**Background**

We sell smart-home goods online and want a pan-and-tilt garage camera that also works two garage doors. Owners check from their phone whether a door is open, see who is there and close it. Some will stand the camera on a shelf; most will hang it upside down from the ceiling. It arrives by parcel and is fitted without help. We expect returns from heads forced round by hand, cameras hung wrongly and power plugs pushed in hard. It is a cheap product, and cost matters at every step.

**Goals**

- 50,000 a year.
- Look round through at least 300 degrees, end to end within 20 s.
- Hanging, look from level to at least 70 degrees down; on a shelf, at least 10 degrees down. The whole tilt takes 4 s at most.
- See in the dark, hear and speak. Record to a microSD card (15 x 11 x 1 mm) that is changed without opening the camera.
- Give each door opener an isolated, volt-free contact for bare wires. No broken, shorted or stuck wire between moving parts may work a door.
- Go onto its ceiling mount by hand, in one direction only, and stay there until released on purpose.
- Show no cable at a moving joint.

**Constraints**

- At every angle, stay within a cylinder 100 mm across and 150 mm high, without plugs.
- 250 g at most.
- Run from our 5 V, 2 A adapter. Its Micro-USB plug has an overmould of 10.6 x 8.5 mm. Draw about 4 W when moving at night.
- Withstand a hand's 2 N m about the upright axis and 1 N m in tilt, against the ends of travel, and a 35 N push on the power plug.
- Ceiling fixing by two 3.5 mm countersunk screws.
- Dry, dusty, unheated garage, -10 to 40 °C.

**Design reasoning**

**What weight asks, and what a hand asks**

1. *Size the motors for weight and the stops for hands.* The head is estimated at 95 g, with its centre of mass about 6 mm from the tilt axis: 0.095 x 9.81 x 0.006 = 0.0056 N m. A hand brings 1 N m in tilt and 2 N m in pan. Small motors will do, but each joint needs solid stops.

2. *One tilt range serves shelf and ceiling.* Upside down, up becomes down. A travel of 15 degrees down and 80 up lets the hung camera look 80 degrees down.

**A head between two thin arms**

3. *Base, two-armed yoke, head.* A single arm would be simpler, but the tilt stop decides against it. With two arms, each bush takes 0.5 / 0.0088 = 57 N on a rib end of 1.2 x 2.4 mm, or 20 MPa. One arm would double that to about 40 MPa, near the yield of ABS.

4. *The tilt motor rides in the head.* The geared stepper is 19 mm deep. In an arm, with two 1.5 mm walls, it would reach 29.9 + 22 = 52 mm from the pan axis and sweep 104 mm, over the limit. In the head, its shaft is held still by a fork in the yoke's drive bush and the can turns the head. The arms stay about 6 mm thick. The fork pinches the shaft's flats by 0.09 mm, so there is no play there.

5. *The yoke is a shell with a saddle liner.* In one moulding, the bush sockets would need slides drawing inward between the arms. In a separate liner they are formed from outside. The price is a hairline seam inside the U.

**Turning 350 degrees round a cable**

6. *The middle of the pan joint stays hollow.* A slip ring would allow endless turning, which nobody asked for, at extra cost. A six-wire harness, 1.8 mm across, runs up the pan axis and twists. Its plug is 7 x 2.8 mm, 7.5 across corners, so the narrowest bore is 8.

7. *The pan motor stands beside the axis and drives through 2:1 gears.* A direct drive would give almost as much torque (0.024 against 0.029 N m at full speed) but fill the middle. The gears are module 0.6, with 25 and 50 teeth at 22.5 mm centres: a PA6 pinion on an acetal gear.

8. *Torque at each axis.* The motor gives 0.029 N m up to 100 half steps a second and is taken to fall evenly to nothing at 900.
   - Pan, 20 degrees a second: 455 half steps; 0.029 x 445/800 x 2 x 0.9 = 0.029 N m. Friction on the thrust ring, with about 135 g above it, asks 1.3 x 0.25 x 0.0135 = 0.0044 N m.
   - Tilt, 30 degrees a second: 341 half steps; 0.029 x 559/800 = 0.020 N m, against 0.0056 for weight.
   - Neither axis has an encoder or brake. Each finds its stop and counts steps; the motor's 64:1 train holds it with the coils off.

9. *Bearings are plain acetal.* The hub's journal runs in a flanged ring in the base's deck. The head's 14 mm bores turn on two bushes, snapped outward into keyed sockets. When the camera hangs, the gear's web runs under the deck's sleeve and carries yoke and head.

10. *The pan stop is a rib on the deck and a lug on the hub plate.* At 30.5 mm radius, 2 N m is 66 N. It acts 1.8 mm above the deck on a rib 5.8 x 2.7 mm: about 17 MPa at its root.

**Staying on the ceiling**

11. *A twist lock with a pawl.* Friction alone would let a hand at the pan stop unscrew the camera. Four unevenly spaced lugs allow one direction only. After 24 degrees a pawl springs into a notch and stands end on against the way back. A pin through a groove under the front releases it.

**Doors, plug and dust**

12. *The base board stands upright behind a rear recess.* Socket and terminals then face straight out. A 35 N push bends the board by 35 x 6.5 x 35.1/41.6 = 192 N mm, about 23 MPa at the socket's slots. Ribs on the bottom cover take the push to its screw towers.

13. *The door relays sit in the base with their own controller.* It closes one only on a message with a right checksum and times the pulse itself. A fault in the moving harness cannot work a door.

14. *The deck rises 10.7 mm inside the yoke's skirt*, and over the port the wall of a closed pocket does the same, so dust has no straight way in at this seam.

**Seeing at night without seeing itself**

15. *Six infrared LEDs ring the lens behind a face of infrared-passing PC.* A wall and a foam ring keep their light from the lens. A clear window, a light pipe and a hole for the light sensor pass what the face would block.

16. *An aluminium spreader takes the processor's heat* to the air in the dome and, through a second pad, to the shell.

**Making**

- White ABS for shells and structure, white PC for mounting plate and bottom cover, black PC-ABS for chassis and LED spacer, all injection moulded. Main walls are 1.5 to 1.6 mm; base and yoke have 0.6 degrees of draft outside.
- Acetal bushes, ring and gear; PA6 pinion; PC face and light pipe: also injection moulded. Small ribs centre gear and ring without tight tool tolerances.
- Silicone boots pressed; foam and thermal pads die cut; spreader from a progressive die.
- Bought: two identical geared steppers, M12 lens and holder, speaker, microphone, connectors, antenna, glass and thread-forming screws.

**Assembly and service**

1. Fit speaker, antenna and reset button in the head shell.
2. Push the liner, with the harness in its arm, into the yoke shell. Lower the head between the arms and snap both bushes outward.
3. Slide in the chassis with motor and spreader, so that the shaft enters the fork. Add main board, plugs, spacer and LED board; snap on the face.
4. Screw the hub plate under the yoke, set it on the thrust ring and screw on the gear from below.
5. Add pan motor and base board. Plug in at mid-travel, tie the harness and close the bottom.

For service, four screws open the base, and the face prises off at a notch under the head.

**Check against the brief**

- 50,000 a year: met for moulding, at 30 s a shot 420 hours a cavity; assembly time is to be worked out.
- Pan: met, 350 degrees in 17.5 s (300 in 20 asked). Tilt: met, 80 degrees down hanging (70) and 15 on a shelf (10), 95 degrees in 3.2 s (4).
- Sound: fitted, to be tested. Night light: the LEDs aren't modelled yet; to be placed and tested. Card slot under the head: a push-push socket on the main board stands behind it, and the card ends 0.6 mm inside the skin, in reach of a nail; to be tested.
- Picture, by day and night, its recording, and the way of picture, sound and commands, those to the doors too, between camera and phone: missed. Processor, image sensor and radio are not yet chosen. Once they are, the main board must be laid out again, with the sensor on the lens's axis, the processor under its thermal pad and the card's socket behind its slot, and the head's 2.2 W summed anew. Processor and card socket are drawn so; image sensor and radio aren't yet.
- Door contacts and harness faults: provided for, to be tested once the relays, not in the model yet, have their place and insulation.
- Mount that goes on one way only: met, by lug gaps of 85, 88, 67 and 120 degrees. Staying on until released: to be tested, with the pawl below. No cable showing at a joint: met, it runs inside hub and bush.
- Envelope: met. Height is 89 + 46 = 135 mm at worst, of 150. A face corner sweeps √(26.7² + 35.4²) = 44.3 mm, so 89 mm across, of 100.
- Mass: about 207 g of 250 by estimate, met.
- Power: 2.2 W for the head and 1 W a motor, 4.2 W by estimate; open until processor, image sensor and radio are chosen.
- Ceiling screws: met, two 3.8 mm holes sunk to 7.2. Adapter plug: its 8.5 mm overmould has only 0.15 mm at each side of its pocket, about as much as the board can shift; the pocket must be widened, then tested.
- Plug push: met on paper, 23 MPa in a board good for 300 and 30 x 26/4 = 195 N mm, or 8 MPa, in a PC tower. Tilt stop: 20 MPa if both bushes share the load, but the idle one has 0.05 mm of play at its keys, so the drive side may take more, up to 40 MPa. The idle bush needs crush ribs too, or the stop thicker ribs; then to be tested. Pan: the stop holds, at 17 MPa of ABS's 40, but on the ceiling the pawl takes 2/0.0189 = 106 N on about 3.4 mm², 31 MPa. That is close for ABS, and if the pawl gave way, the camera could unscrew and fall on someone. So mounting plate and bottom cover are PC, which yields at about 60 MPa and leaves 60/31 = 1.9 times the load in crushing, at a higher price for material. They must still pass a test under that load before release. PC is hardly stiffer than ABS, so the test must also show that the pawl, 17.5 mm long and 1.6 mm thick, doesn't buckle. By Euler it bears about 180 N with its tip held, but 23 N if that slips; then it must be thicker.
- Temperature and dust: to be tested. The microphone may reach 81 °C against its limit of 85, too near for an estimate; if the test shows more than 85, it must move or the LEDs be dimmed.
- Parcel: not shown; the packed camera needs a drop test.
- Cost: not costed; due before tooling.

Still open:

- There is no clutch, so a hand turning the head between stops drives the motor's gears and loses the step count. It must then home again, and a test must show that the gears survive; if not, a clutch is needed.
- Pressed towards the motor, the yoke's journal play can use up the gears' backlash, 0.11 mm of 0.12, which must be enlarged.

design.py (build123d, millimetres) builds the pieces and their assembly, and ends with product, the parts list, where each made piece names the folder of its shop programs. Its other words: bodies: what moves as one, the first standing still; joins: how the copies of a body hold; joints: a tree, each at 0 in the pose drawn; stops: copies that meet at the end of a range; couples: gears, screws, belts and cables; followers: pushed along until they touch; cables: drawn only; order: each copy with the way it comes from, and how far; show: about six seconds of the product at work; in_place: wound, tied or threaded where it sits; limbs: a latch, tab or flap that bends as part of its piece; yearly: how many are made in a year; spec: the ratings, loads, sizes and flows of such a product; turn: leaves its place by turning; drives: what moves each axis; tools: tool points with their payload. Part 1 of 3:

FILE: design.py
"""Pan-tilt garage camera with two door contacts: base, yoke and head, each axis on a geared stepper."""

import functools
import math

from build123d import *


# Mouldings and screws
WALL = 1.6
DRAFT, RIB_DRAFT = 0.7, 0.55  # on bosses, pockets and the hub's journal; on ribs
PILOT, PILOT_DEPTH, CLEAR, BOSS_D = 1.6, 5.2, 2.3, 4.4  # for 2 mm thread-forming screws
SCREW_HOLE = 2.2  # in the boards
TOWER_D, TOWER_BORE, TOWER_FOOT = 6.8, 4.3, 1.4  # hollow posts with a screw in their foot
EAR_PILOT, EAR_BOSS_D = 2.1, 5.4  # for the motors' 2.6 mm screws
RUN, FIT = 0.3, 0.1  # play of moulded fits that run, and of those that only locate
CLOSE, PINCH = 0.06, 0.09  # play of fits that set a motor or its pinion; interference of those that must have none

# Axes
PAN_RANGE = (-175, 175)
TILT_RANGE = (-15, 80)
PAN_SPEED, TILT_SPEED = 20, 30  # degrees a second
TILT_Z = 89
LENS_UP = 5.5  # the head's own axis above the tilt axis

# Base: one cone runs from its foot to the arms' tops
BASE_D, SKIN_DRAFT = 74, 0.6
BASE_Z, SEAM_Z, SEAM_GAP, SEAM_EDGE = 0.9, 26.3, 0.4, 0.3
DECK_R, DECK_Z = 34.3, 37.4  # the deck rises inside the yoke's skirt
SLEEVE_R, SLEEVE_Z, SLEEVE_GRIP = 11.2, 30.3, 2.9  # seat of the thrust ring, straight where it grips
STOP_R, STOP_H = (27.6, 33.4), 2.6  # pan stop rib and lug
STOP_ROOF, STOP_ROOF_Z = 30, 40.4  # degrees that the lug's roof spans, and its underside
COVER_SCREW_R, COVER_SCREW_ANGLES, COVER_BOSS_Z = 28.5, (60, 120, 240, 300), 29

# Port recess at the rear
PORT_Y, PORT_Z, PORT_CORNER = (-18.7, 5.7), (4.6, 18.4), 1
STEP_X, STEP_Y = -32, -9.9  # floor beside the terminal block
POCKET_X = -28.4  # floor round the power socket; the pocket takes a USB Micro-B overmould, 10.6 x 8.5
PORT_WALL = 1.4
USB_AT, USB_W, USB_T, USB_H = (-14.3, 11.4), 7.5, 2.45, 4.9  # USB Micro-B receptacle, upright
USB_MOUTH = (6.9, 1.85)  # USB Micro-B
TERMINAL_Y, TERMINAL_Z, TERMINAL_H = (-4.3, 5.5), (4.8, 18.1), 12.4
TERMINAL_PITCH, TERMINAL_FIRST, ENTRY_Y = 2.54, 8.8, -1.6
LEVER_Y, LEVER_T = (-7.5, -3.1), 2.3
TERMINAL_PIN_Y, TERMINAL_PIN_D, TERMINAL_HOLE = (-2, 3.1), 0.8, 1.1
USB_LEGS = [(1.075, -2.8, 1.2), (1.075, 2.8, 1.2), (-1.075, 0, 1.6)]  # slots for its shell: across, along, length

# Base board, upright behind the recess
BASE_BOARD_X, BASE_BOARD_T = -23.3, 1.6  # its outer face
BASE_BOARD_W, BASE_BOARD_Z = 44, (6, 28)
GUIDE_Y, RIB_T = 21.1, 1.2  # ribs that hold the board's ends
BASE_HARNESS_AT, PAN_LEAD_AT = (-14, 24.8), (-3.6, 24.8)  # sockets on its inner side, y and z

# Underside
COVER_Z, COVER_R, WEB_Z = 1.5, 35.2, 16  # WEB_Z: top of the webs between its towers
CLOCK_ANGLE = 330  # rib in the shell that clocks the cover
FOOT_D, FOOT_BORE = 69, 62
MOUNT_R, MOUNT_Z, MOUNT_PITCH, MOUNT_HOLE = 21.4, 0.4, 32, 3.8  # MOUNT_Z: what the foot ring is squeezed by
RECESS_R, LOCK_R, LOCK_Z = MOUNT_R + 0.2, 24.4, 4.4  # recess for the mounting plate, and the pockets for its lugs
LOCK_ANGLES, LOCK_TURN = (65, 150, 238, 305), 24  # the lugs stand unevenly, so that the camera goes on in one way only
LUG_ANGLE, LUG_PLAY, LEDGE_T = 20, (2, 0.5), 1.2  # LUG_PLAY: degrees at each side of its entry, and at the twist's end
RAMP_L, RAMP_H = 3, 0.6  # lead-in of each ledge
PAWL_X, PAWL_Y, PAWL_TURN, PAWL_ROOM = 19.7, (-11, 6.5), 25, 1.8  # outer face, tip and root in its own frame; room behind it
PAWL_PLAY = (0.2, 0.7)  # round its tip when it is locked, and where it enters
RELEASE_W = 2.2  # groove from the base's front, through which a pin presses the pawl back

# Geared stepper, 24 mm can
CAN_D, CAN_H, CAN_OFFSET = 24, 19, 7
EAR_PITCH, EAR_W, EAR_T, EAR_HOLE = 31, 6, 0.8, 3
COLLAR_D, COLLAR_H = 9, 1.5
SHAFT_D, SHAFT_L, FLATS, FLATS_L = 5, 10, 3, 6
LEAD_BOX_W, LEAD_BOX_OUT = 13, 15
EAR_LIP = 1.6  # the ribs that locate the ears stand so far past their seat
MOTOR_TORQUE, MOTOR_STRIDE = 0.029, 5.625 / 64  # N m, pull-in; degrees of the shaft to a half step
MOTOR_RATES = (100, 900)  # half steps a second at which that torque holds, and at which none is left

# Pan drive and bearing
MODULE, PINION_TEETH, GEAR_TEETH, BACKLASH = 0.6, 25, 50, 0.12
PAN_CENTRES = MODULE * (PINION_TEETH + GEAR_TEETH) / 2
PAN_MOTOR_Z = 25.4  # face of the ears
PINION_W, GEAR_W = 5.8, 6.2
JOURNAL_D, JOURNAL_Z = 20, SLEEVE_Z - RUN
THRUST_R, THRUST_T, THRUST_KEY_R = 16.5, 1, 14.6
HUB_R, HUB_Z, HUB_BORE = 27, DECK_Z + THRUST_T, 8
GEAR_SCREW_R, GEAR_SCREW_ANGLES = 6.6, (0, 120, 240)
YOKE_SCREW_X, YOKE_BOSS_Z = 22.6, 42.4
LINER_SCREWS, LINER_BOSS_Z = [(14.5, 8.5), (-14.5, 8.5), (0, -13.5)], 45.5

# Harness and its two cable ties
HARNESS_D, ANCHOR = 1.8, (3, 2)  # ANCHOR: section of what it is tied to
TIE_W, TIE_T, TIE_HEAD = 2.5, 1, (3.6, 5, 4.7)
BASE_TIE_AT, HUB_TIE_Y = (-6.3, -16, 15), 19  # the harness's middle at each tie
BRIDGE_SPAN = TIE_W + 1.5

# Yoke
YOKE_WALL = 1.5
ARM_R, ARM_GAP = 15.2, 59.8
SHOULDER = [(38, 42.5), (30.6, 44.1), (25.3, 47.4), (20.4, 53.3), (17.4, 62), (15.9, 74), (ARM_R, TILT_Z)]  # side profile, x and z
SHOULDER_INSIDE = [(38, 40.9), (30.1, 42.6), (24.3, 46.2), (19, 52.6), (15.7, 61.6), (13.9, 74), (13.2, TILT_Z)]
SADDLE_Z, SADDLE_RISE, SADDLE_CORNER = 50.6, 11.8, 12
DISH_Z = 140  # centre of the saddle's dish, which clears the dome
YOKE_EDGE = 0.4
# In one moulding the arms' sockets want slides that draw inward, so the saddle is a liner with a hairline seam
LINER_PLAY, LINER_GATE = 0.1, (6, 0)  # between the liner's edge and the shell; the pip that it is gated on
SOCKET_D, SOCKET_WALL, SOCKET_Y = 11.6, 2.2, (30.15, 33.4)  # in the liner, for the bushes
KEY_W, KEY_R, KEY_ANGLES = 2.5, 6.65, (90, 225, 315)  # its keyways
HARNESS_Z, CHANNEL_Z, CABLE_NOTCH = 46, 70, 5  # the harness's way under the saddle and up the arm

# Tilt bushes
BUSH_D, BUSH_BORE, BUSH_Y = 14, 9.2, 20  # BUSH_Y: its inner end
FINGER_W, FINGER_SLIT, FINGER_Y = 3, 1, (27.2, 32.3)  # snap fingers, from root to barb
FINGER_FACE, FINGER_BARB = 5.5, 0.7
CRUSH_D, CRUSH_R = 0.7, 6.1  # crush ribs, and where they stand on the flanks of the drive bush's keys
FAN_R, FAN_T = 10.5, 2.4  # tilt stop
FAN_RIB, FAN_RIB_ENDS = 8.8, (-3, 4)  # the ribs that it meets lie so far above and below the axis, and end here

# Head. Its pieces have their own frame: x along the tilt axis, y up, z along the lens axis
DOME_Z, DOME_L, DOME_R, DOME_FULL = -37.6, 25, 27.7, 2.25  # FULL: 2 is an ellipse, more is blunter
RIM_Z, RIM_HALF, RIM_CORNER = 28.5, 29.7, 0.82  # CORNER: how far the diagonal reaches; 0.71 is a circle, 1 a square
PIVOT_R, PIVOT_X = 12.7, 29.7  # the bosses centre on the arms' round tops
SLIDE_LINE = (13, 0.25, 0.08)  # two hairlines along each side: off the head's axis, width, depth
HARNESS_NOTCH = (3, 27.4)  # under the idle boss: width and floor
BOSS_VENT_R, BOSS_VENT_ANGLE = (9, 10.8), 70  # in each boss's groove, behind the arm
VENT_SIZE, VENT_AT, VENT_PITCH, VENT_ROWS = (6.5, 1.3), (6.5, -1), 3, 6  # two rows of slots under the head
GRILLE_PITCH, GRILLE_ROWS, GRILLE_HOLE = 2.85, (3, 5, 7, 9, 9, 9, 7, 5, 3), (1.9, 1.4)
DIMPLE_D, GATE_D = 2.5, 1.3
SPEAKER_D, SPEAKER_Z = 28, -32.5
CHASSIS_SCREWS, CHASSIS_BOSS_Z = [(0, 21.3), (0, -21.3), (15, 15)], -19
CHASSIS_SIZE, CHASSIS_Z = (38, 50.6, 12), 6.8  # width, height, corner; rear face
TILT_MOTOR_X, TILT_MOTOR_LEAN, BRACKET_X = -15.5, 30, -7.5
MAIN_SIZE, MAIN_Z, MAIN_T = (42, 51, 13), 11.4, 1.2
MAIN_SCREWS = [(x, y) for x in (-13.5, 13.5) for y in (-20, 20)]
HEAD_HARNESS_AT, TILT_LEAD_AT, SPEAKER_LEAD_AT = (15.5, 1.2), (16.2, 10.6), (16.2, -11)  # side-entry sockets in front of the main board
FILTER_LEAD_AT, COAX_AT, STACK_AT = (-16.5, 0), (-6.5, 21.5), (0, 14.4)  # top-entry sockets in front of it
CHIP_AT, CHIP_W, CHIP_T = (-8, -9.5), 9, 0.9  # processor
SPREADER_SIZE, SPREADER_X, SPREADER_T = (21.5, 33, 2), -7.25, 0.8
SPREADER_PINS, SPREADER_HOLE = [(0, -12), (-14, 12)], 2.1
FIN, WING = (0, 5.5, 20, 90, 27), (150, 24.6, 13, 95, 21)  # its flanges: heading, start of the bend, width, angle, length
PAD_SIZE, PAD_T, WING_PAD_AT = (CHIP_W, CHIP_W, 1), 1.7, 9.5
HOLDER_W, HOLDER_H, HOLDER_TUBE, HOLDER_PITCH, HOLDER_HOLE = 17, 5.5, 10, 20, 1.9  # M12 x 0.5 lens mount
LENS_THREAD, LENS_D, LENS_Z = 12, 14, (17.5, 25.6, 29.6)
SPACER_Z, LIGHT_WALL, LIGHT_WALL_Z = 19.6, (15, 18), 27.7
SPACER_RIB_L, SPACER_RIB_H, SPACER_RIB_Y = 42, 3.6, 10.7  # two ribs behind the spacer stiffen its ears for the face's hooks
LED_BOARD_D, LED_BOARD_Z, LED_BOARD_T = (18.6, 40), 23.6, 1
LED_RING_R, LED_SCREW_ANGLES, LED_REST_ANGLES = 15, (60, 240), (140, 320)
MIC_AT, MIC_D, MIC_H, MIC_PITCH, MIC_HOLE = (0, -LED_RING_R), 6, 2.7, 2.54, 0.7
SOUND_HOLE, BOOT_SQUEEZE = 1.6, 0.25
SENSOR_ANGLE, SENSOR_D, SENSOR_H, SENSOR_PITCH, SENSOR_HOLE = 300, 3, 4.5, 2.54, 0.9  # light sensor, T-1
SIGHT_HOLE = 2.2  # in the face, before the light sensor
LAMP_AT, PIPE_D, PIPE_FLANGE, PIPE_Z = (0, 12.4), 2, (3.8, 1), (26.1, 31.4)  # status lamp and its light pipe
BAFFLE_D, BAFFLE_T = (13.6, 20), 3
FACE_INSET, FACE_Z, FACE_CROWN, FACE_EDGE = 0.7, 31.6, 700, 1.4
FACE_DISH_R, FACE_INSIDE_Z, LIP_H = 21.5, 29.8, 1.9
WINDOW_D, WINDOW_T, WINDOW_Z, APERTURE = 18, 0.7, 30.9, 14.8
HOOK_X, HOOK_Y, HOOK_W, HOOK_T = 23.7, 8, 4.5, 1.2
BARB, BARB_SLOPE = 0.8, 25  # its catch slopes, so that it takes up the tolerances and lets go when prised
HOOK_PRELOAD = 0.14  # each hook stays bent by so much, and draws the face onto the rim
PRY_NOTCH = (6, 0.8)  # in the rim, under the head
CARD_SLOT, CARD_Z, NAIL_NOTCH = (11.6, 1.3), 13.35, (8, 3)  # microSD, 11 x 1, under the head
CARD_GUIDE_W, CARD_GUIDE_Y = 9, (-26.4, -24.9)  # rib of the spacer that leads the card from the slot to its socket
CARD_SOCKET, CARD_SOCKET_Y = (12, 11.4, 1.45), -24  # width, depth, height; its mouth
BUTTON_D, BUTTON_H, BUTTON_BACK, BUTTON_Y, BUTTON_Z = 3.7, 2, 0.7, -27.1, 9.4  # reset, under the head
BUTTON_ARM, BUTTON_ARM_T, BUTTON_FOOT = 11, 1, 6  # its spring arm, and the length that is glued
RESET_AT, RESET_REACH, RESET_TRAVEL = (0, -23.9), 2.1, 0.2  # its switch, behind the main board
ANTENNA_W, ANTENNA_Z = 24, (15, 25)
STACK_SOCKET_H, STACK_GAP = 4.5, 0.5
PLUG_PITCH, SOCKET_T, SOCKET_H, PLUG_OUT = 1, 2.9, 4.25, 1.6  # JST SH
SOCKET_BACK = 1.675  # a side-entry socket's back from the middle of its pads

UP, DOWN = (Align.CENTER, Align.CENTER, Align.MIN), (Align.CENTER, Align.CENTER, Align.MAX)
SKIRT_Z, EQUATOR_Z = SEAM_Z + SEAM_GAP, DOME_Z + DOME_L
MAIN_FRONT, LED_FRONT = MAIN_Z + MAIN_T, LED_BOARD_Z + LED_BOARD_T
DISH = Axis((0, 0, DISH_Z), (0, 1, 0))
PIVOT_AT = (-LENS_UP, 0)  # the tilt axis in the head's y and z
RESET_PLAY = RESET_AT[1] - RESET_REACH - BUTTON_Y - BUTTON_BACK  # between button and plunger
STOP_ANGLE = (360 - (PAN_RANGE[1] - PAN_RANGE[0])) / 2
PAN_EARS = [(PAN_CENTRES - CAN_OFFSET, side * EAR_PITCH / 2) for side in (1, -1)]
TILT_MOTOR = Plane((TILT_MOTOR_X, *PIVOT_AT), x_dir=(0, -math.cos(math.radians(TILT_MOTOR_LEAN)), -math.sin(math.radians(TILT_MOTOR_LEAN))), z_dir=(-1, 0, 0))
TILT_EARS = [tuple(TILT_MOTOR.from_local_coords((side * EAR_PITCH / 2, -CAN_OFFSET)))[1:] for side in (1, -1)]
TERMINAL_WAYS = [TERMINAL_FIRST + k * TERMINAL_PITCH for k in range(4)]
TERMINAL_PINS = [(-y, z) for y in TERMINAL_PIN_Y for z in TERMINAL_WAYS]  # on the base board, whose x is the product's -y


def lean(length, angle=DRAFT):
    return length * math.tan(math.radians(angle))


def polar(radius, *angles):
    return [(radius * math.cos(math.radians(a)), radius * math.sin(math.radians(a))) for a in angles]


def skin_r(z):
    return BASE_D / 2 - lean(z, SKIN_DRAFT)


COVER_SCREWS = polar(COVER_SCREW_R, *COVER_SCREW_ANGLES)
GEAR_SCREWS = polar(GEAR_SCREW_R, *GEAR_SCREW_ANGLES)
YOKE_SCREWS = polar(YOKE_SCREW_X, 0, 180)
LED_SCREWS = polar(LED_RING_R, *LED_SCREW_ANGLES)
HOLDER_SCREWS = polar(HOLDER_PITCH / 2, 0, 180)
MIC_PINS = [(MIC_AT[0] + side * MIC_PITCH / 2, MIC_AT[1]) for side in (-1, 1)]
SENSOR_AT = polar(LED_RING_R, SENSOR_ANGLE)[0]
SENSOR_PINS = [(SENSOR_AT[0] + side * SENSOR_PITCH / 2, SENSOR_AT[1]) for side in (-1, 1)]


# ---------------------------------------------------------------- shared features


def posts(spots, d, root, tip, mode=Mode.ADD):
    """Round posts or pockets along z with draft, d across at the tip."""
    radii = (d / 2 + lean(abs(tip - root)), d / 2)
    with Locations(*[(x, y, min(root, tip)) for x, y in spots]):
        Cone(*(radii if tip > root else radii[::-1]), abs(tip - root), align=UP, mode=mode)


def pins(spots, d, z0, z1, mode=Mode.SUBTRACT):
    """Straight holes or pins along z."""
    with Locations(*[(x, y, min(z0, z1)) for x, y in spots]):
        Cylinder(d / 2, abs(z1 - z0), align=UP, mode=mode)


def pilots(spots, d, mouth, floor, mode):
    """Blind holes with draft for thread-forming screws, d across half way down."""
    posts(spots, d - lean(abs(floor - mouth)), mouth, floor, mode)


def blend(radius, z, size=0.5):
    """Rounds the circular edges of that radius at that height."""
    fillet([edge for edge in edges().filter_by(GeomType.CIRCLE) if edge.is_closed and math.dist((edge.radius, edge.arc_center.Z), (radius, z)) < 0.01], size)


def towers(spots, mouth, root, tip):
    """Hollow posts, open at the mouth, with a screw hole in the foot at the tip."""
    way = math.copysign(1, tip - root)
    posts(spots, TOWER_D, root, tip)
    posts(spots, TOWER_BORE, mouth, tip - way * TOWER_FOOT, Mode.SUBTRACT)
    pins(spots, CLEAR, mouth, tip)


def cups(spots, z, way):
    """Rims on the towers' feet that centre them on their bosses, with a lead-in."""
    for x, y in spots:
        with Locations(Location((x, y, z), (0 if way > 0 else 180, 0, 0))):
            Cylinder(TOWER_D / 2, 0.8, align=UP)
            Cone(BOSS_D / 2 + 0.1, BOSS_D / 2 + 0.25, 0.8, align=UP, mode=Mode.SUBTRACT)


def outline(points, plane=Plane.XY):
    """A closed polygon on a plane, facing as the plane does."""
    area = sum(a[0] * b[1] - a[1] * b[0] for a, b in zip(points, points[1:] + points[:1]))
    with BuildSketch(plane) as sketch:
        Polygon(*(points if area > 0 else points[::-1]), align=None)
    return sketch.sketch


def turned(profile, mode=Mode.ADD):
    """A profile of radius and height, revolved about z."""
    return revolve(outline(profile, Plane.XZ), Axis.Z, mode=mode)


def sector(radii, heights, middle, width, mode=Mode.ADD):
    """A piece of a ring, so many degrees wide about its middle."""
    (r0, r1), (z0, z1) = radii, heights
    section = outline([(r0, z0), (r1, z0), (r1, z1), (r0, z1)], Plane.XZ.rotated((0, 0, middle - width / 2)))
    return revolve(section, Axis.Z, width, mode=mode)


def ear_ribs(length):
    """Three ribs on each of a motor's bosses, which take its ear between them, with a lead-in. The seat is z = 0, the bosses lie below."""
    with BuildPart() as ribs:
        with BuildSketch(Plane.XY.offset(EAR_LIP)):
            with PolarLocations(EAR_PITCH / 2, 2):
                Rectangle(RIB_T, EAR_W + 2 * RIB_T)
                Rectangle(EAR_W / 2 + RIB_T, RIB_T, align=(Align.MIN, Align.CENTER))
        extrude(amount=-EAR_LIP - length, taper=-RIB_DRAFT)
        with BuildSketch() as seat:
            SlotOverall(EAR_PITCH + EAR_W + CLOSE, EAR_W + CLOSE)
        extrude(amount=EAR_T, mode=Mode.SUBTRACT)
        extrude(Pos(0, 0, EAR_T) * seat.sketch, EAR_LIP, taper=-20, mode=Mode.SUBTRACT)
    return ribs.part


def gear_outline(teeth, phase=0):
    """Involute teeth of 20 degrees; the first points along x, turned by phase."""
    pitch_r = MODULE * teeth / 2
    base_r, tip_r, root_r = pitch_r * math.cos(math.radians(20)), pitch_r + MODULE, pitch_r - 1.25 * MODULE
    involute = lambda r: math.degrees(math.tan(a := math.acos(min(base_r / r, 1))) - a)
    half = lambda r: 90 / teeth - math.degrees(BACKLASH / 4 / pitch_r) + involute(pitch_r) - involute(r)
    radii = [root_r + (tip_r - root_r) * k / 4 for k in range(5)]
    with BuildSketch() as sketch:
        with BuildLine():
            for k in range(teeth):
                middle = phase + 360 * k / teeth
                rising, falling = ([polar(r, middle + side * half(r))[0] for r in radii] for side in (-1, 1))
                Spline(*rising)
                Line(rising[-1], falling[-1])
                Spline(*falling)
                Line(falling[0], polar(root_r, middle + 360 / teeth - half(root_r))[0])
        make_face()
    return sketch.sketch


# ---------------------------------------------------------------- base


def port_plan(inset):
    """The block behind the recess, seen from above."""
    step_x, pocket_x = STEP_X + PORT_WALL - inset, POCKET_X + PORT_WALL - inset
    left, step_y, right = PORT_Y[1] + PORT_WALL + 0.2 - inset, STEP_Y + PORT_WALL - inset, PORT_Y[0] - PORT_WALL + inset
    return [(-BASE_D, left), (-BASE_D, right), (pocket_x, right), (pocket_x, step_y), (step_x, step_y), (step_x, left)]


@functools.cache
def base_skin():
    """The base shell's outside: wall, deck, seat of the thrust ring, and the pocket that cores out the port's roof."""
    with BuildPart() as skin:
        turned([(0, BASE_Z), (skin_r(BASE_Z), BASE_Z), (skin_r(SEAM_Z - SEAM_EDGE), SEAM_Z - SEAM_EDGE), (skin_r(SEAM_Z) - SEAM_EDGE, SEAM_Z),
                (DECK_R, SEAM_Z), (DECK_R - 0.2, DECK_Z - 0.5), (DECK_R - 0.7, DECK_Z), (0, DECK_Z)])
        turned([(0, SLEEVE_Z), (SLEEVE_R - 0.1, SLEEVE_Z), (SLEEVE_R, DECK_Z - SLEEVE_GRIP), (SLEEVE_R, DECK_Z - 0.4), (SLEEVE_R + 0.4, DECK_Z), (0, DECK_Z)], Mode.SUBTRACT)
        pins(polar(THRUST_KEY_R, 90), 2.4, DECK_Z - WALL, DECK_Z)  # keys the thrust ring
        sector(STOP_R, (DECK_Z, DECK_Z + STOP_H), 90, STOP_ANGLE)
        with BuildPart(mode=Mode.SUBTRACT):
            roof = PORT_Z[1] + WALL
            extrude(outline(port_plan(PORT_WALL - 0.1), Plane.XY.offset(DECK_Z + 1)), DECK_Z + 1 - roof, dir=(0, 0, -1), taper=DRAFT)
            posts([(0, 0)], 2 * (skin_r(SEAM_Z) - WALL), DECK_Z + 1, roof, Mode.INTERSECT)
    return skin.part


@functools.cache
def base_room():
    """The room inside the base shell, round its sleeve, port block, bosses and ribs."""
    ceiling, ledge = DECK_Z - WALL, SEAM_Z - WALL
    with BuildPart() as room:
        turned([(0, BASE_Z), (skin_r(BASE_Z) - WALL, BASE_Z), (skin_r(ledge) - WALL, ledge), (DECK_R - WALL, ledge), (DECK_R - WALL - 0.2, ceiling - 0.6),
                (DECK_R - WALL - 0.8, ceiling), (SLEEVE_R + 1.3, ceiling), (SLEEVE_R + 1.2, SLEEVE_Z), (0, SLEEVE_Z)])
        sill = PORT_Z[0] - PORT_WALL
        extrude(outline(port_plan(-lean(DECK_Z - sill)), Plane.XY.offset(DECK_Z)), DECK_Z - sill, dir=(0, 0, -1), taper=DRAFT, mode=Mode.SUBTRACT)
        for spots, d, end in ((PAN_EARS, EAR_BOSS_D, PAN_MOTOR_Z), (COVER_SCREWS, BOSS_D, COVER_BOSS_Z)):
            posts(spots, d, DECK_Z, end, Mode.SUBTRACT)
            blend(d / 2 + lean(ceiling - end), ceiling, 0.6)
        add(PAN_MOTOR * Pos(0, -CAN_OFFSET) * FLIP * ear_ribs(DECK_Z - PAN_MOTOR_Z), mode=Mode.SUBTRACT)
        pilots(PAN_EARS, EAR_PILOT, PAN_MOTOR_Z, ceiling, Mode.ADD)
        pilots(COVER_SCREWS, PILOT, COVER_BOSS_Z, ceiling, Mode.ADD)
        for side in (1, -1):  # seats of the board
            with BuildSketch(Plane.XY.offset(DECK_Z)):
                with Locations((BASE_BOARD_X + lean(DECK_Z - BASE_BOARD_Z[1], RIB_DRAFT), side * (GUIDE_Y + 0.4))):
                    Rectangle(8, RIB_T + 0.5, align=(Align.MAX, Align.CENTER))
            extrude(amount=sill - DECK_Z, taper=RIB_DRAFT, mode=Mode.SUBTRACT)
        x, y, z = BASE_TIE_AT
        with BuildSketch(Plane.XY.offset(z - TIE_W)):  # post that the harness is tied to
            with Locations((x, y - (HARNESS_D + ANCHOR[1]) / 2)):
                Rectangle(*ANCHOR)
        extrude(amount=DECK_Z - z + TIE_W, taper=-RIB_DRAFT, mode=Mode.SUBTRACT)
        with BuildSketch(Plane.XY.offset(ledge + 0.5)):  # rib that clocks the bottom cover
            with PolarLocations(COVER_R + 0.4, 1, CLOCK_ANGLE):
                Rectangle(3.6, RIB_T + 0.6)
        extrude(amount=COVER_Z - ledge - 0.5, taper=DRAFT, mode=Mode.SUBTRACT)
    return room.part


@functools.cache
def port_recess():
    """The recess with its openings for the terminal block and the power socket."""
    out, through = -BASE_D / 2 - 1, STEP_X + PORT_WALL + 0.8
    with BuildPart() as recess:
        plan = [(out, PORT_Y[1] + 0.05), (through, PORT_Y[1] - 0.05), (through, TERMINAL_Y[0] - 0.15), (STEP_X, TERMINAL_Y[0] - 0.2), (STEP_X, STEP_Y + 0.05),
                (POCKET_X, STEP_Y), (POCKET_X, PORT_Y[0]), (out, PORT_Y[0] - 0.1)]
        extrude(outline(plan), SEAM_Z, dir=(0, 0, 1))
        side = [(out, PORT_Z[0] - 0.05), (POCKET_X + 1, PORT_Z[0] + 0.1), (POCKET_X + 1, PORT_Z[1] - 0.1), (out, PORT_Z[1] + 0.05)]
        extrude(outline(side, Plane.XZ), BASE_D, both=True, mode=Mode.INTERSECT)
        fillet([edge for edge in recess.edges() if edge.center().Y < PORT_Y[0] and edge.bounding_box().size.X > 1], PORT_CORNER)
        with BuildSketch(Plane.YZ.offset(STEP_X)):
            with Locations((LEVER_Y[0] - 0.3, TERMINAL_FIRST - TERMINAL_PITCH / 2 - 0.2)):
                Rectangle(LEVER_Y[1] - LEVER_Y[0], 4 * TERMINAL_PITCH + 0.5, align=Align.MIN)
        extrude(amount=through - STEP_X)
        with BuildSketch(Plane.YZ.offset(POCKET_X)):
            with Locations(USB_AT):
                RectangleRounded(USB_T + 0.5, USB_W + 0.5, 0.7)
        extrude(amount=PORT_WALL + 0.8)
    return recess.part


def release_groove():
    """The pin's way to the pawl, under the cover and through the shell's rim."""
    with BuildPart() as groove:
        with Locations((MOUNT_R - 1, 0, COVER_Z + LEDGE_T)):
            Box(BASE_D / 2 - MOUNT_R + 2, RELEASE_W, COVER_Z + LEDGE_T - BASE_Z, align=(Align.MIN, Align.CENTER, Align.MAX))
    return groove.part


def make_base_shell():
    with BuildPart() as shell:
        add(base_skin())
        add(base_room(), mode=Mode.SUBTRACT)
        add(port_recess(), mode=Mode.SUBTRACT)
        add(release_groove(), mode=Mode.SUBTRACT)
    return shell.part


def lock_recess(wall):
    """The recess for the mounting plate, or what encloses it with that wall: a pocket for each lug's twist,
    and a notch for the pawl's tip at each end of it."""
    spread = math.degrees(wall / LOCK_R)
    before, after = LOCK_TURN + LUG_ANGLE / 2 + LUG_PLAY[0] + spread, LUG_ANGLE / 2 + LUG_PLAY[1] + spread
    with BuildPart() as recess:
        pins([(0, 0)], 2 * (RECESS_R + wall), COVER_Z, LOCK_Z + wall, Mode.ADD)
        for angle in LOCK_ANGLES:
            sector((MOUNT_R - 1, LOCK_R + wall), (COVER_Z, LOCK_Z + wall), angle + (after - before) / 2, before + after)
        with BuildSketch(Plane.XY.offset(COVER_Z)):
            for turn, play in zip((PAWL_TURN, PAWL_TURN - LOCK_TURN), PAWL_PLAY):
                with Locations(Rot(0, 0, turn) * Pos(PAWL_X + play + wall, PAWL_Y[0] - play - wall)):
                    Rectangle(MOUNT_R / 2, -PAWL_Y[0], align=(Align.MAX, Align.MIN))
        extrude(amount=LOCK_Z + wall - COVER_Z)
    return recess.part


def lock_windows():
    """The room over each ledge of the twist lock and its ramp, open through the recess's roof."""
    ledge, width = COVER_Z + LEDGE_T, LUG_ANGLE + sum(LUG_PLAY)
    room = [(-1, ledge - RAMP_H), (0, ledge - RAMP_H), (RAMP_L, ledge), (LOCK_R, ledge), (LOCK_R, LOCK_Z + WALL), (-1, LOCK_Z + WALL)]
    with BuildPart() as windows:
        for angle in LOCK_ANGLES:
            start = angle - LUG_ANGLE / 2 - LUG_PLAY[0]
            with BuildPart():
                with BuildSketch(Plane.XY.offset(COVER_Z)):
                    Circle(LOCK_R + 0.1)
                    Circle(RECESS_R - 0.2, mode=Mode.SUBTRACT)
                    Polygon((0, 0), *polar(2 * LOCK_R, start - 0.5, start + width), align=None, mode=Mode.INTERSECT)
                extrude(amount=LOCK_Z + WALL - COVER_Z, taper=-DRAFT)
                extrude(outline(room, Plane.YZ.rotated((0, 0, start))), 2 * LOCK_R, mode=Mode.INTERSECT)
    return windows.part


def make_bottom_cover():
    """Closes the base, holds the board upright on its recess and takes the mounting plate."""
    top, board_in = COVER_Z + WALL, BASE_BOARD_X + BASE_BOARD_T + FIT
    with BuildPart() as cover:
        turned([(0, COVER_Z), (COVER_R, COVER_Z), (COVER_R, top - 0.4), (COVER_R - 0.4, top), (0, top)])
        towers(COVER_SCREWS, COVER_Z, top, COVER_BOSS_Z)
        cups(COVER_SCREWS, COVER_BOSS_Z, 1)
        blend(TOWER_D / 2 + lean(COVER_BOSS_Z - top), top)
        add(lock_recess(WALL))
        with Locations((MOUNT_R, 0, COVER_Z)):  # roof of the release groove
            Box(COVER_R - MOUNT_R - 0.6, RELEASE_W + 2 * RIB_T, LEDGE_T + RIB_T, align=(Align.MIN, Align.CENTER, Align.MIN))
        add(lock_recess(0), mode=Mode.SUBTRACT)
        add(release_groove(), mode=Mode.SUBTRACT)
        for angle in LOCK_ANGLES:  # ledges
            sector((RECESS_R, LOCK_R + 0.2), (COVER_Z, COVER_Z + LEDGE_T), angle, LUG_ANGLE + 2 * LUG_PLAY[0])
        add(lock_windows(), mode=Mode.SUBTRACT)
        for side in (1, -1):  # ribs behind and beside the board's ends, which lean on the rear towers and take the plug's push
            edge, tower_x = BASE_BOARD_W / 2 + 0.15, COVER_SCREWS[1][0]
            plan = [(board_in - 1.2, edge), (board_in, edge), (board_in, GUIDE_Y - 0.3), (tower_x - 1.5, GUIDE_Y - 0.3), (tower_x - 0.8, edge - 0.3),
                    (tower_x - 2.9, edge + WALL), (board_in - 1.2, edge + WALL)]
            extrude(outline([(x, side * y) for x, y in plan], Plane.XY.offset(top)), PORT_Z[1] - top, taper=RIB_DRAFT)
            lead_in = [(board_in, PORT_Z[1] - 2), (board_in + 1, PORT_Z[1]), (board_in, PORT_Z[1])]
            extrude(outline(lead_in, Plane.XZ), edge + 0.1, dir=(0, side, 0), mode=Mode.SUBTRACT)
            with BuildSketch(Plane.XY.offset(top)):  # web that passes it on to the front tower
                with Locations((0, side * (COVER_SCREWS[1][1] + 0.5))):
                    Rectangle(-2 * tower_x - TOWER_D + 0.8, RIB_T)
            extrude(amount=WEB_Z - top, taper=RIB_DRAFT)
        with Locations((0, 0, COVER_Z)), PolarLocations(COVER_R, 1, CLOCK_ANGLE):
            Box(3, RIB_T + 0.5, WALL, align=UP, mode=Mode.SUBTRACT)  # takes the shell's clocking rib
    return cover.part


def pawl_clearing():
    """Where the plate's disc is cut back for the pawl."""
    with BuildPart() as clearing:
        with Locations(Rot(0, 0, PAWL_TURN) * Pos(PAWL_X - WALL - PAWL_ROOM, PAWL_Y[1])):
            Box(MOUNT_R / 2, 1.2 * MOUNT_R, LOCK_Z, align=(Align.MIN, Align.MAX, Align.MIN))
    return clearing.part


def make_mounting_plate():
    """Is screwed to the ceiling by two countersunk 3.5 mm screws; the camera twists onto its lugs. Its pawl then springs
    into a notch and stands end on against the way back, until a pin presses it in."""
    top, holes, (tip, root) = LOCK_Z - 0.15, polar(MOUNT_PITCH / 2, 90, 270), PAWL_Y
    with BuildPart() as plate:
        turned([(0, MOUNT_Z), (MOUNT_R - 0.4, MOUNT_Z), (MOUNT_R - 0.1, MOUNT_Z + 0.3), (MOUNT_R, COVER_Z + LEDGE_T), (MOUNT_R, top - 0.4), (MOUNT_R - 0.4, top),
                (MOUNT_R - WALL, top), (MOUNT_R - WALL - 0.1, MOUNT_Z + WALL), (0, MOUNT_Z + WALL)])
        blend(MOUNT_R - WALL - 0.1, MOUNT_Z + WALL, 0.4)
        for angle in LOCK_ANGLES:
            sector((MOUNT_R - 0.5, LOCK_R - 0.25), (COVER_Z + LEDGE_T, top), angle, LUG_ANGLE)
        posts(holes, 8.6, MOUNT_Z + WALL, top - 0.8)
        with Locations(*[(x, y, top - 0.8) for x, y in holes]):
            CounterSinkHole(MOUNT_HOLE / 2, 3.6, counter_sink_angle=90)
        add(pawl_clearing(), mode=Mode.SUBTRACT)
        pawl = [(PAWL_X - WALL, tip), (PAWL_X, tip), (PAWL_X, root + 1), (PAWL_X - WALL, root + 3)]
        extrude(outline(pawl, Plane.XY.offset(MOUNT_Z + RUN).rotated((0, 0, PAWL_TURN))), top - MOUNT_Z - RUN)
    return plate.part


def make_foot_ring():
    """Soft foam, which the twist lock squeezes against the ceiling. The cover's screws lie inside its bore."""
    with BuildPart() as ring:
        with BuildSketch():
            Circle(FOOT_D / 2)
            Circle(FOOT_BORE / 2, mode=Mode.SUBTRACT)
        extrude(amount=COVER_Z)
    return ring.part


def make_base_board():
    """Power inlet, controller, pan driver and door relays. Its top faces the recess, its y is the height."""
    with BuildPart() as board:
        with BuildSketch():
            with Locations((0, sum(BASE_BOARD_Z) / 2)):
                RectangleRounded(BASE_BOARD_W, BASE_BOARD_Z[1] - BASE_BOARD_Z[0], 1)
            for x, y, length in USB_LEGS:
                with Locations((x - USB_AT[0], y + USB_AT[1])):
                    SlotOverall(length, 0.5, 90, mode=Mode.SUBTRACT)
        extrude(amount=BASE_BOARD_T)
        pins(TERMINAL_PINS, TERMINAL_HOLE, 0, BASE_BOARD_T)
    return board.part


def make_terminal_block():
    """Four-way spring terminal block, 2.54 pitch, in the base board's frame."""
    with BuildPart() as block:
        with Locations((-TERMINAL_Y[1], TERMINAL_Z[0])):
            Box(TERMINAL_Y[1] - TERMINAL_Y[0], TERMINAL_Z[1] - TERMINAL_Z[0], TERMINAL_H, align=Align.MIN)
        with Locations((-ENTRY_Y - 2.2, sum(TERMINAL_Z) / 2, TERMINAL_H)):
            Box(0.3, TERMINAL_Z[1], 0.4, mode=Mode.SUBTRACT)  # seam of its two halves
        for z in TERMINAL_WAYS:
            with Locations((-ENTRY_Y, z, TERMINAL_H)):
                CounterSinkHole(0.8, 1.1, 8, 90)
            with Locations((-LEVER_Y[1], z, TERMINAL_H - 5)):
                Box(3, LEVER_T, 5, align=(Align.MIN, Align.CENTER, Align.MIN), mode=Mode.SUBTRACT)
        pins(TERMINAL_PINS, TERMINAL_PIN_D, -BASE_BOARD_T - 1.4, 0, Mode.ADD)
    return block.part


def make_terminal_lever():
    length = LEVER_Y[1] - LEVER_Y[0]
    with BuildPart() as lever:
        extrude(outline([(0, -5), (1.6, -5), (length, -3), (length, -0.2), (length - 0.6, 0.4), (0, 0.4)], Plane.XZ), LEVER_T / 2, both=True)
        with Locations((length / 2, 0, 0.4)):
            Box(length - 0.8, 0.7, 1, mode=Mode.SUBTRACT)  # takes a screwdriver's tip
    return lever.part


def make_usb_socket():
    """USB Micro-B receptacle for an upright plug."""
    shape = lambda w, t, cut: [(-t / 2, -w / 2), (t / 2 - cut, -w / 2), (t / 2, cut - w / 2), (t / 2, w / 2 - cut), (t / 2 - cut, w / 2), (-t / 2, w / 2)]
    with BuildPart() as socket:
        extrude(outline(shape(USB_W, USB_T, 0.9)), USB_H, dir=(0, 0, 1))
        fillet(socket.edges().filter_by(Axis.Z), 0.45)
        extrude(outline(shape(*USB_MOUTH, 0.75), Plane.XY.offset(USB_H - 3.5)), 3.5, dir=(0, 0, 1), mode=Mode.SUBTRACT)
        with Locations((-0.35, 0, USB_H - 3.5)):
            Box(0.6, 5, 2.7, align=UP)  # tongue
    return socket.part


# ---------------------------------------------------------------- geared stepper


def make_stepper():
    """Can with its ears; their front face lies on z = 0, the shaft's axis is z."""
    with BuildPart() as motor:
        with Locations((0, -CAN_OFFSET)):
            Cylinder(CAN_D / 2, CAN_H, align=DOWN)
        fillet(motor.edges().group_by(Axis.Z)[0], 0.8)
        with BuildSketch():
            with Locations((0, -CAN_OFFSET)):
                SlotOverall(EAR_PITCH + EAR_W, EAR_W)
        extrude(amount=-EAR_T)
        Cylinder(COLLAR_D / 2, COLLAR_H, align=UP)
        pins([(side * EAR_PITCH / 2, -CAN_OFFSET) for side in (1, -1)], EAR_HOLE, -EAR_T, 0)
        pins([(0, 0)], SHAFT_D + 0.1, -6, COLLAR_H)
    return motor.part


def make_stepper_lead_box():
    with BuildPart() as box:
        with Locations((0, -CAN_OFFSET - LEAD_BOX_OUT, 1 - CAN_H)):
            Box(LEAD_BOX_W, LEAD_BOX_OUT, CAN_H - 2.5, align=(Align.CENTER, Align.MIN, Align.MIN))
        fillet(box.edges().filter_by(Axis.Z), 1)
        pins([(0, -CAN_OFFSET)], CAN_D, -CAN_H, 0)
    return box.part


def make_stepper_shaft():
    with BuildPart() as shaft:
        pins([(0, 0)], SHAFT_D, -5.5, SHAFT_L, Mode.ADD)
        chamfer(shaft.edges().group_by(Axis.Z)[-1], 0.3)
        with Locations(*[(0, side * (FLATS + SHAFT_D) / 2, SHAFT_L) for side in (1, -1)]):
            Box(SHAFT_D, SHAFT_D, FLATS_L, align=DOWN, mode=Mode.SUBTRACT)
    return shaft.part


# ---------------------------------------------------------------- pan joint


def make_pan_pinion():
    """Sits on the motor shaft's flats and against their shoulder; the deck keeps it there."""
    with BuildPart() as pinion:
        extrude(gear_outline(PINION_TEETH), PINION_W, dir=(0, 0, 1))
        turned([(3.9, WALL), (5.2, WALL), (5.3, PINION_W), (3.8, PINION_W)], Mode.SUBTRACT)
        for radius in (3.9, 5.2):
            blend(radius, WALL, 0.4)
        with BuildSketch():
            Circle((SHAFT_D + CLOSE) / 2)
            Rectangle(2 * SHAFT_D, FLATS + CLOSE, mode=Mode.INTERSECT)
        extrude(amount=PINION_W, mode=Mode.SUBTRACT)
        chamfer(pinion.faces().sort_by(Axis.Z)[0].inner_wires()[0].edges(), 0.3)
    return pinion.part


def make_pan_gear():
    """Drives the hub. Its web lies under the base's sleeve and carries the yoke when the camera hangs."""
    bore_r = JOURNAL_D / 2 - WALL - lean(HUB_Z - JOURNAL_Z)
    key_r = bore_r - RUN / 2
    with BuildPart() as gear:
        extrude(gear_outline(GEAR_TEETH), GEAR_W, dir=(0, 0, 1))
        posts([(0, 0)], 2 * (SLEEVE_R + 1.6), GEAR_W, WALL, Mode.SUBTRACT)
        blend(SLEEVE_R + 1.6, WALL)
        key = [(key_r - 1.4, WALL), (key_r, WALL), (key_r, WALL + 1.1), (key_r - 0.4, WALL + 1.5), (key_r - 1.4, WALL + 1.5)]
        for angle in GEAR_SCREW_ANGLES:  # keys between the journal's bosses; their crush ribs centre it in the journal's bore
            revolve(outline(key, Plane.XZ.rotated((0, 0, angle + 60 - 76 / 2))), Axis.Z, 76)
            pins(polar(bore_r + (PINCH - CRUSH_D) / 2, angle + 35, angle + 85), CRUSH_D, WALL, WALL + 0.9, Mode.ADD)
        pins(GEAR_SCREWS, CLEAR, 0, WALL)
        turned([(0, 0), (HUB_BORE / 2 + 0.5, 0), (HUB_BORE / 2, 0.5), (HUB_BORE / 2, WALL - 0.3), (HUB_BORE / 2 + 0.3, WALL), (0, WALL)], Mode.SUBTRACT)
    return gear.part


def make_thrust_ring():
    """Flanged bush in the deck: the hub plate runs on its flange and in its bore."""
    depth = DECK_Z - SLEEVE_Z - 0.4
    bore_r, outer_r, slim = JOURNAL_D / 2, SLEEVE_R - 0.16, lean(depth)
    with BuildPart() as ring:
        turned([(bore_r - slim, -depth), (outer_r - slim - 0.3, -depth), (outer_r - slim, 0.3 - depth), (outer_r, 0), (THRUST_R, 0),
                (THRUST_R, THRUST_T), (bore_r + 0.4, THRUST_T), (bore_r, THRUST_T - 0.4)])
        blend(outer_r, 0, 0.3)
        pins(polar(SLEEVE_R - 0.4, *range(0, 360, 60)), 0.8, 0.2 - SLEEVE_GRIP, 0, Mode.ADD)  # six ribs centre it in its seat
        pins(polar(THRUST_KEY_R, 90), 2.1, -1.4, 0, Mode.ADD)
    return ring.part


def make_hub_plate():
    """Carries the yoke's shell and liner on towers; its hollow journal passes the harness."""
    top, outer_r, bore_r = HUB_Z + WALL, (JOURNAL_D - RUN) / 2, JOURNAL_D / 2 - WALL
    slim = lean(HUB_Z - JOURNAL_Z)
    with BuildPart() as hub:
        turned([(bore_r - slim, JOURNAL_Z), (outer_r - slim - 0.4, JOURNAL_Z), (outer_r - slim, JOURNAL_Z + 0.4), (outer_r, HUB_Z), (HUB_R, HUB_Z),
                (HUB_R - 0.1, top + 2), (HUB_R - 1.3, top + 2), (HUB_R - 1.4, top), (bore_r + 0.8, top), (bore_r, top - 0.8)])
        for bottom, width in ((HUB_Z, STOP_ANGLE), (STOP_ROOF_Z, STOP_ROOF)):  # the stop's lug hangs from a roof that spreads a hand's twist
            sector((HUB_R - 0.5, STOP_R[1]), (bottom, top + 2), 270, width)
        posts(GEAR_SCREWS, BOSS_D - 0.2, JOURNAL_Z, JOURNAL_Z + 6)
        pins(GEAR_SCREWS, PILOT, JOURNAL_Z, JOURNAL_Z + 6)
        for spots, tip in ((YOKE_SCREWS, YOKE_BOSS_Z), (LINER_SCREWS, LINER_BOSS_Z)):
            towers(spots, HUB_Z, top, tip)
            cups(spots, tip, 1)
        blend(TOWER_D / 2 + lean(LINER_BOSS_Z - top), top)
        blend(outer_r, HUB_Z, 0.3)
        with BuildSketch(Plane.XY.offset(HARNESS_Z - HARNESS_D / 2)):  # bridge that the harness is tied to
            with Locations((0, HUB_TIE_Y)):
                Rectangle(ANCHOR[0], BRIDGE_SPAN + 2 * WALL)
        extrude(amount=top - HARNESS_Z + HARNESS_D / 2, taper=-DRAFT)
        add(bridge_window(), mode=Mode.SUBTRACT)
    return hub.part


def bridge_window():
    """The room under the bridge, open through the plate."""
    with BuildPart() as window:
        with BuildSketch(Plane.XY.offset(HARNESS_Z - HARNESS_D / 2 - ANCHOR[1])):
            with Locations((0, HUB_TIE_Y)):
                Rectangle(ANCHOR[0] + 1, BRIDGE_SPAN)
        extrude(amount=HUB_Z - HARNESS_Z + HARNESS_D / 2 + ANCHOR[1], taper=-DRAFT)
    return window.part


def make_cable_tie():
    """Drawn tight round the harness, which runs along z, and the anchor on its -y side."""
    half, far = ANCHOR[0] / 2, -HARNESS_D / 2 - ANCHOR[1]
    with BuildPart() as tie:
        with BuildSketch():
            for grown, mode in ((TIE_T, Mode.ADD), (0, Mode.SUBTRACT)):
                with BuildSketch(mode=mode) as loop:
                    with Locations((0, far - grown)):
                        Rectangle(2 * (half + grown), HARNESS_D + ANCHOR[1] + 2 * grown, align=(Align.CENTER, Align.MIN))
                    fillet(loop.vertices().group_by(Axis.Y)[-1], HARNESS_D / 2 + grown)
                    if grown:
                        fillet(loop.vertices().group_by(Axis.Y)[0], grown)
        extrude(amount=TIE_W / 2, both=True)
        with Locations((half + TIE_T / 2, -TIE_T, 0)):
            Box(*TIE_HEAD, align=(Align.MIN, Align.CENTER, Align.CENTER))
    return tie.part


# ---------------------------------------------------------------- yoke and tilt bearings


def yoke_block(wall, profile):
    """The cone, cut by a side profile that ends in the arms' round tops."""
    top = TILT_Z + ARM_R + 1
    with BuildPart() as block:
        with Locations((0, 0, SKIRT_Z)):
            Cone(skin_r(SKIRT_Z) - wall, skin_r(top) - wall, top - SKIRT_Z, align=UP)
        with BuildSketch(Plane.XZ):
            with BuildLine():
                (x0, z0), (x1, z1) = profile[0], profile[-1]
                Spline(*profile, tangents=[(-1, 0.1), (-0.03, 1)])
                mirror(about=Plane.YZ)
                ThreePointArc((x1, z1), (0, z1 + x1 - 0.1), (-x1, z1))
                Polyline((x0, z0), (x0, 0), (-x0, 0), (-x0, z0))
            make_face()
        extrude(amount=BASE_D, both=True, mode=Mode.INTERSECT)
    return block.part


@functools.cache
def yoke_gap(wall):
    """The dished U between the arms, or one that is so much larger."""
    half, bottom, top = ARM_GAP / 2 + wall, SADDLE_Z - wall, DISH_Z - 10
    corner_z = bottom + SADDLE_RISE - 0.3 * wall
    with BuildPart() as gap:
        with BuildSketch(Plane.YZ, mode=Mode.PRIVATE) as section:
            with BuildLine():
                wide = half + lean(top - corner_z, SKIN_DRAFT)
                ThreePointArc((-half, corner_z), (0, bottom), (half, corner_z))
                Polyline((half, corner_z), (wide, top), (-wide, top), (-half, corner_z))
            make_face()
            fillet(vertices().group_by(Axis.Y)[0], SADDLE_CORNER + wall)
        revolve(section.sketch.rotate(DISH, -80), DISH, 160)
    return gap.part


@functools.cache
def yoke_skin():
    with BuildPart() as skin:
        add(yoke_block(0, SHOULDER))
        add(yoke_gap(0), mode=Mode.SUBTRACT)
        fillet(skin.edges().filter_by(GeomType.BSPLINE).filter_by(lambda edge: edge.bounding_box().size.Y > 0.1), YOKE_EDGE)
    return skin.part

@functools.cache
def yoke_room():
    """The room in the shell, round its two bosses. It breaks out between the arms, where the liner closes it."""
    with BuildPart() as room:
        add(yoke_block(YOKE_WALL, SHOULDER_INSIDE))
        posts(YOKE_SCREWS, BOSS_D, YOKE_BOSS_Z + 10, YOKE_BOSS_Z, Mode.SUBTRACT)
        pilots(YOKE_SCREWS, PILOT, YOKE_BOSS_Z, YOKE_BOSS_Z + PILOT_DEPTH, Mode.ADD)
    return room.part


def make_yoke_shell():
    with BuildPart() as shell:
        add(yoke_skin())
        add(yoke_room(), mode=Mode.SUBTRACT)
    return shell.part


def socket_section(play):
    """Round with three keys, which clock a bush and carry the stop's torque; a spigot is smaller by its play."""
    with BuildSketch() as section:
        Circle((SOCKET_D - play) / 2)
        for angle in KEY_ANGLES:
            Rectangle(SOCKET_D, KEY_W - play, rotation=angle, align=(Align.MIN, Align.CENTER))
        Circle(KEY_R - play / 2, mode=Mode.INTERSECT)
    return section.sketch


def arm_plane(side):
    """On the tilt axis, z outward through the arm on that side, y up."""
    return Plane((0, 0, TILT_Z), x_dir=(-side, 0, 0), z_dir=(0, side, 0))


@functools.cache
def make_saddle_liner():
    """The saddle and the arms' inner faces. It goes into the shell from below."""
    root, back = SOCKET_Y[0] + 0.5, SOCKET_Y[0] + YOKE_WALL + 0.15
    with BuildPart() as liner:
        add(yoke_block(YOKE_WALL + LINER_PLAY, [(x - LINER_PLAY, z) for x, z in SHOULDER_INSIDE]))
        add(yoke_gap(YOKE_WALL), mode=Mode.INTERSECT)
        posts(LINER_SCREWS, BOSS_D, LINER_BOSS_Z + 10, LINER_BOSS_Z)
        posts([LINER_GATE], 2.2, LINER_BOSS_Z + 10, LINER_BOSS_Z)
        add(yoke_gap(0), mode=Mode.SUBTRACT)
        pilots(LINER_SCREWS, PILOT, LINER_BOSS_Z, LINER_BOSS_Z + PILOT_DEPTH, Mode.SUBTRACT)
        for plane in map(arm_plane, (1, -1)):
            with BuildSketch(plane.offset(root)):
                Circle(SOCKET_D / 2 + SOCKET_WALL)
                Rectangle(CABLE_NOTCH + 2, TILT_Z - CHANNEL_Z, align=(Align.CENTER, Align.MAX))
            extrude(amount=SOCKET_Y[1] - root)
            with BuildSketch(plane.offset(back)):
                Rectangle(CABLE_NOTCH, TILT_Z - CHANNEL_Z, align=(Align.CENTER, Align.MAX))
            extrude(amount=SOCKET_Y[1] - back, mode=Mode.SUBTRACT)
            with BuildSketch(plane.offset(FINGER_Y[1] - 2 * FIT)):  # ledges for the barbs
                Rectangle(2 * SOCKET_D, FINGER_W + 0.8)
            extrude(amount=WALL, mode=Mode.SUBTRACT)
            extrude(plane.offset(SOCKET_Y[0] - 1) * socket_section(0), 5, mode=Mode.SUBTRACT)
    return liner.part


def bush_blank(side):
    """Journal for the head, a fan that ends its tilt both ways, and a keyed spigot with two snap fingers."""
    (shoulder, tip), (root, barb), radius = SOCKET_Y, FINGER_Y, (BUSH_D - RUN) / 2
    with BuildPart() as bush:
        with BuildSketch(Plane.XY.offset(BUSH_Y)):
            Circle(FAN_R)
            for tilt, end in zip(TILT_RANGE, FAN_RIB_ENDS):
                heading = tilt if side < 0 else 180 - tilt
                with Locations(Location(polar(end, heading)[0], heading)):
                    Rectangle(2 * FAN_R, 3 * FAN_R, align=(Align.MIN, Align.CENTER), mode=Mode.INTERSECT)
        extrude(amount=FAN_T, taper=DRAFT)
        slim = lean(shoulder - BUSH_Y) / 2
        turned([(0, BUSH_Y), (radius + slim, BUSH_Y), (radius - slim, shoulder), (0, shoulder)])
        extrude(Plane.XY.offset(shoulder) * socket_section(FIT), tip - shoulder)
        chamfer(bush.faces().sort_by(Axis.Z)[-1].edges(), 0.3)
        with BuildSketch(Plane.XY.offset(tip)):
            Rectangle(2 * BUSH_D, FINGER_W + 2 * FINGER_SLIT)
        extrude(amount=root - tip, taper=DRAFT, mode=Mode.SUBTRACT)
        finger = [(BUSH_BORE / 2 - 1, root), (FINGER_FACE, root), (FINGER_FACE, barb), (FINGER_FACE + FINGER_BARB, barb), (FINGER_FACE + FINGER_BARB, barb + 0.15),
                  (FINGER_FACE - 0.1, tip), (BUSH_BORE / 2 - 1, tip)]
        for way in (1, -1):
            with BuildPart():
                extrude(outline([(way * x, z) for x, z in finger], Plane.XZ), FINGER_W, both=True)
                flanks = [(-FINGER_W / 2, root), (FINGER_W / 2, root), (FINGER_W / 2 - lean(tip - root), tip), (lean(tip - root) - FINGER_W / 2, tip)]
                extrude(outline(flanks, Plane.YZ), BUSH_D, both=True, mode=Mode.INTERSECT)
    return bush.part


def make_idle_bush():
    """Hollow for the harness."""
    with BuildPart() as bush:
        add(bush_blank(1))
        turned([(0, BUSH_Y), (BUSH_BORE / 2 + 0.6, BUSH_Y), (BUSH_BORE / 2 - lean(12), BUSH_Y + 0.7), (BUSH_BORE / 2, SOCKET_Y[1]), (0, SOCKET_Y[1])], Mode.SUBTRACT)
        with BuildSketch(Plane.XY.offset(SOCKET_Y[1])):
            Rectangle(CABLE_NOTCH - 1, SOCKET_D, align=(Align.CENTER, Align.MAX))
        extrude(amount=SOCKET_Y[0] + 0.5 - SOCKET_Y[1], taper=DRAFT, mode=Mode.SUBTRACT)
    return bush.part


def fork_slot():
    """Pinches the flats of the tilt motor's shaft, which slides in from the front."""
    half, floor = (FLATS - PINCH) / 2, SHAFT_L - TILT_MOTOR_X + 0.5
    with BuildPart() as slot:
        back, mouth = -SHAFT_D / 2 - 2 * FIT, BUSH_D / 2 + 1
        plan = [(back, -half), (SHAFT_D - 1, -half), (mouth, -half - 0.8), (mouth, half + 0.8), (SHAFT_D - 1, half), (back, half)]
        extrude(outline(plan, Plane.XY.offset(BUSH_Y)), floor - BUSH_Y, dir=(0, 0, 1))
    return slot.part


def make_drive_bush():
    """Holds the tilt motor's shaft still, so that the can turns the head."""
    floor = FINGER_Y[0]
    with BuildPart() as bush:
        add(bush_blank(-1))
        add(fork_slot(), mode=Mode.SUBTRACT)
        flank = (KEY_W + PINCH - CRUSH_D) / 2
        ribs = [tuple((Rot(0, 0, angle) * Pos(CRUSH_R, side * flank)).position)[:2] for angle in KEY_ANGLES for side in (1, -1)]
        pins(ribs, CRUSH_D, SOCKET_Y[0], SOCKET_Y[1] - 0.6, Mode.ADD)
        posts([(0, 0)], BUSH_BORE - 0.15, SOCKET_Y[1], floor, Mode.SUBTRACT)
        with BuildSketch(Plane.XY.offset(floor)):  # cores out the fork's cheeks
            with Locations((0, 3.55), (0, -3.55)):
                SlotOverall(4, 1.3)
        extrude(amount=BUSH_Y + WALL - floor, taper=DRAFT, mode=Mode.SUBTRACT)
    return bush.part


# ---------------------------------------------------------------- head


def head_half(z):
    """Half the head's width where it runs straight from the dome to the rim."""
    return DOME_R + (RIM_HALF - DOME_R) * (z - EQUATOR_Z) / (RIM_Z - EQUATOR_Z)


def head_section(z, half, shaped_as=None):
    """Four conic arcs: a circle at the dome, which fills out to a round-cornered square at the rim."""
    grown = ((z if shaped_as is None else shaped_as) - EQUATOR_Z) / (RIM_Z - EQUATOR_Z)
    corner = math.sqrt(0.5) + (RIM_CORNER - math.sqrt(0.5)) * (0.15 * grown + 0.85 * grown**2)
    weight, ends = (corner - 0.5) / (1 - corner), polar(half, 0, 90, 180, 270, 360)
    return Wire([Edge.make_bezier((*a, z), (a[0] + b[0], a[1] + b[1], z), (*b, z), weights=[1, weight, 1]) for a, b in zip(ends, ends[1:])])


def dome_z(radius, inset=0):
    return EQUATOR_Z - (DOME_L - inset) * (1 - (radius / (DOME_R - inset)) ** DOME_FULL) ** (1 / DOME_FULL)


@functools.cache
def head_body(inset):
    """The head's bullet shape, or the room that lies so far inside it, which runs out past the rim."""
    radius, length = DOME_R - inset, RIM_Z + bool(inset) - EQUATOR_Z
    with BuildPart() as body:
        with BuildSketch(Plane.XZ):
            with BuildLine():
                apex, shoulder = DOME_Z + inset, [radius * share for share in (0.25, 0.5, 0.7, 0.85, 0.95)]
                Spline((0, apex), *[(r, dome_z(r, inset)) for r in shoulder], (radius, EQUATOR_Z), tangents=[(1, 0), (RIM_HALF - DOME_R, RIM_Z - EQUATOR_Z)])
                Polyline((radius, EQUATOR_Z), (0, EQUATOR_Z), (0, apex))
            make_face()
        revolve(axis=Axis.Z)
        stations = [EQUATOR_Z + length * k / 5 for k in range(6)]
        loft([Face(head_section(z, head_half(z) - inset)) for z in stations])
    return body.part


def pivot_plane(side, x=0):
    """On the tilt axis, z outward on that side of the head."""
    return Plane((side * x, *PIVOT_AT), x_dir=(0, 1, 0), z_dir=(side, 0, 0))


@functools.cache
def head_skin():
    """The bullet with a pivot boss on each side: an outer ring, and a tube for the bush."""
    root, tube_r = PIVOT_X - 12, BUSH_D / 2 + 1.5
    with BuildPart() as skin:
        add(head_body(0))
        with BuildPart(mode=Mode.SUBTRACT):  # hairlines
            off, width, depth = SLIDE_LINE
            with Locations(*[(0, side * off, 0) for side in (1, -1)]):
                Box(BASE_D, width, RIM_Z + 0.5, align=UP)
            add(head_body(depth), mode=Mode.SUBTRACT)
        for side in (1, -1):
            plane = Plane((0, *PIVOT_AT), x_dir=(0, 1, 0), z_dir=(0, 0, side))
            ring = [(PIVOT_R - 1.4 - lean(12), root), (PIVOT_R + lean(12), root), (PIVOT_R, PIVOT_X - 0.1), (PIVOT_R - 1.4, PIVOT_X - 0.1)]
            tube = [(0, root), (tube_r + lean(12), root), (tube_r, PIVOT_X + 0.2), (0, PIVOT_X + 0.2)]
            for profile in (ring, tube):
                revolve(outline(profile, plane), Axis(plane.origin, (1, 0, 0)))
        turned([(GATE_D / 2, DOME_Z - 0.1), (GATE_D / 2 + 0.15, DOME_Z + 0.25), (DIMPLE_D / 2 - 0.2, DOME_Z + 0.25), (DIMPLE_D / 2 + 0.1, DOME_Z - 0.1)], Mode.SUBTRACT)  # dimple round the gate
    return skin.part
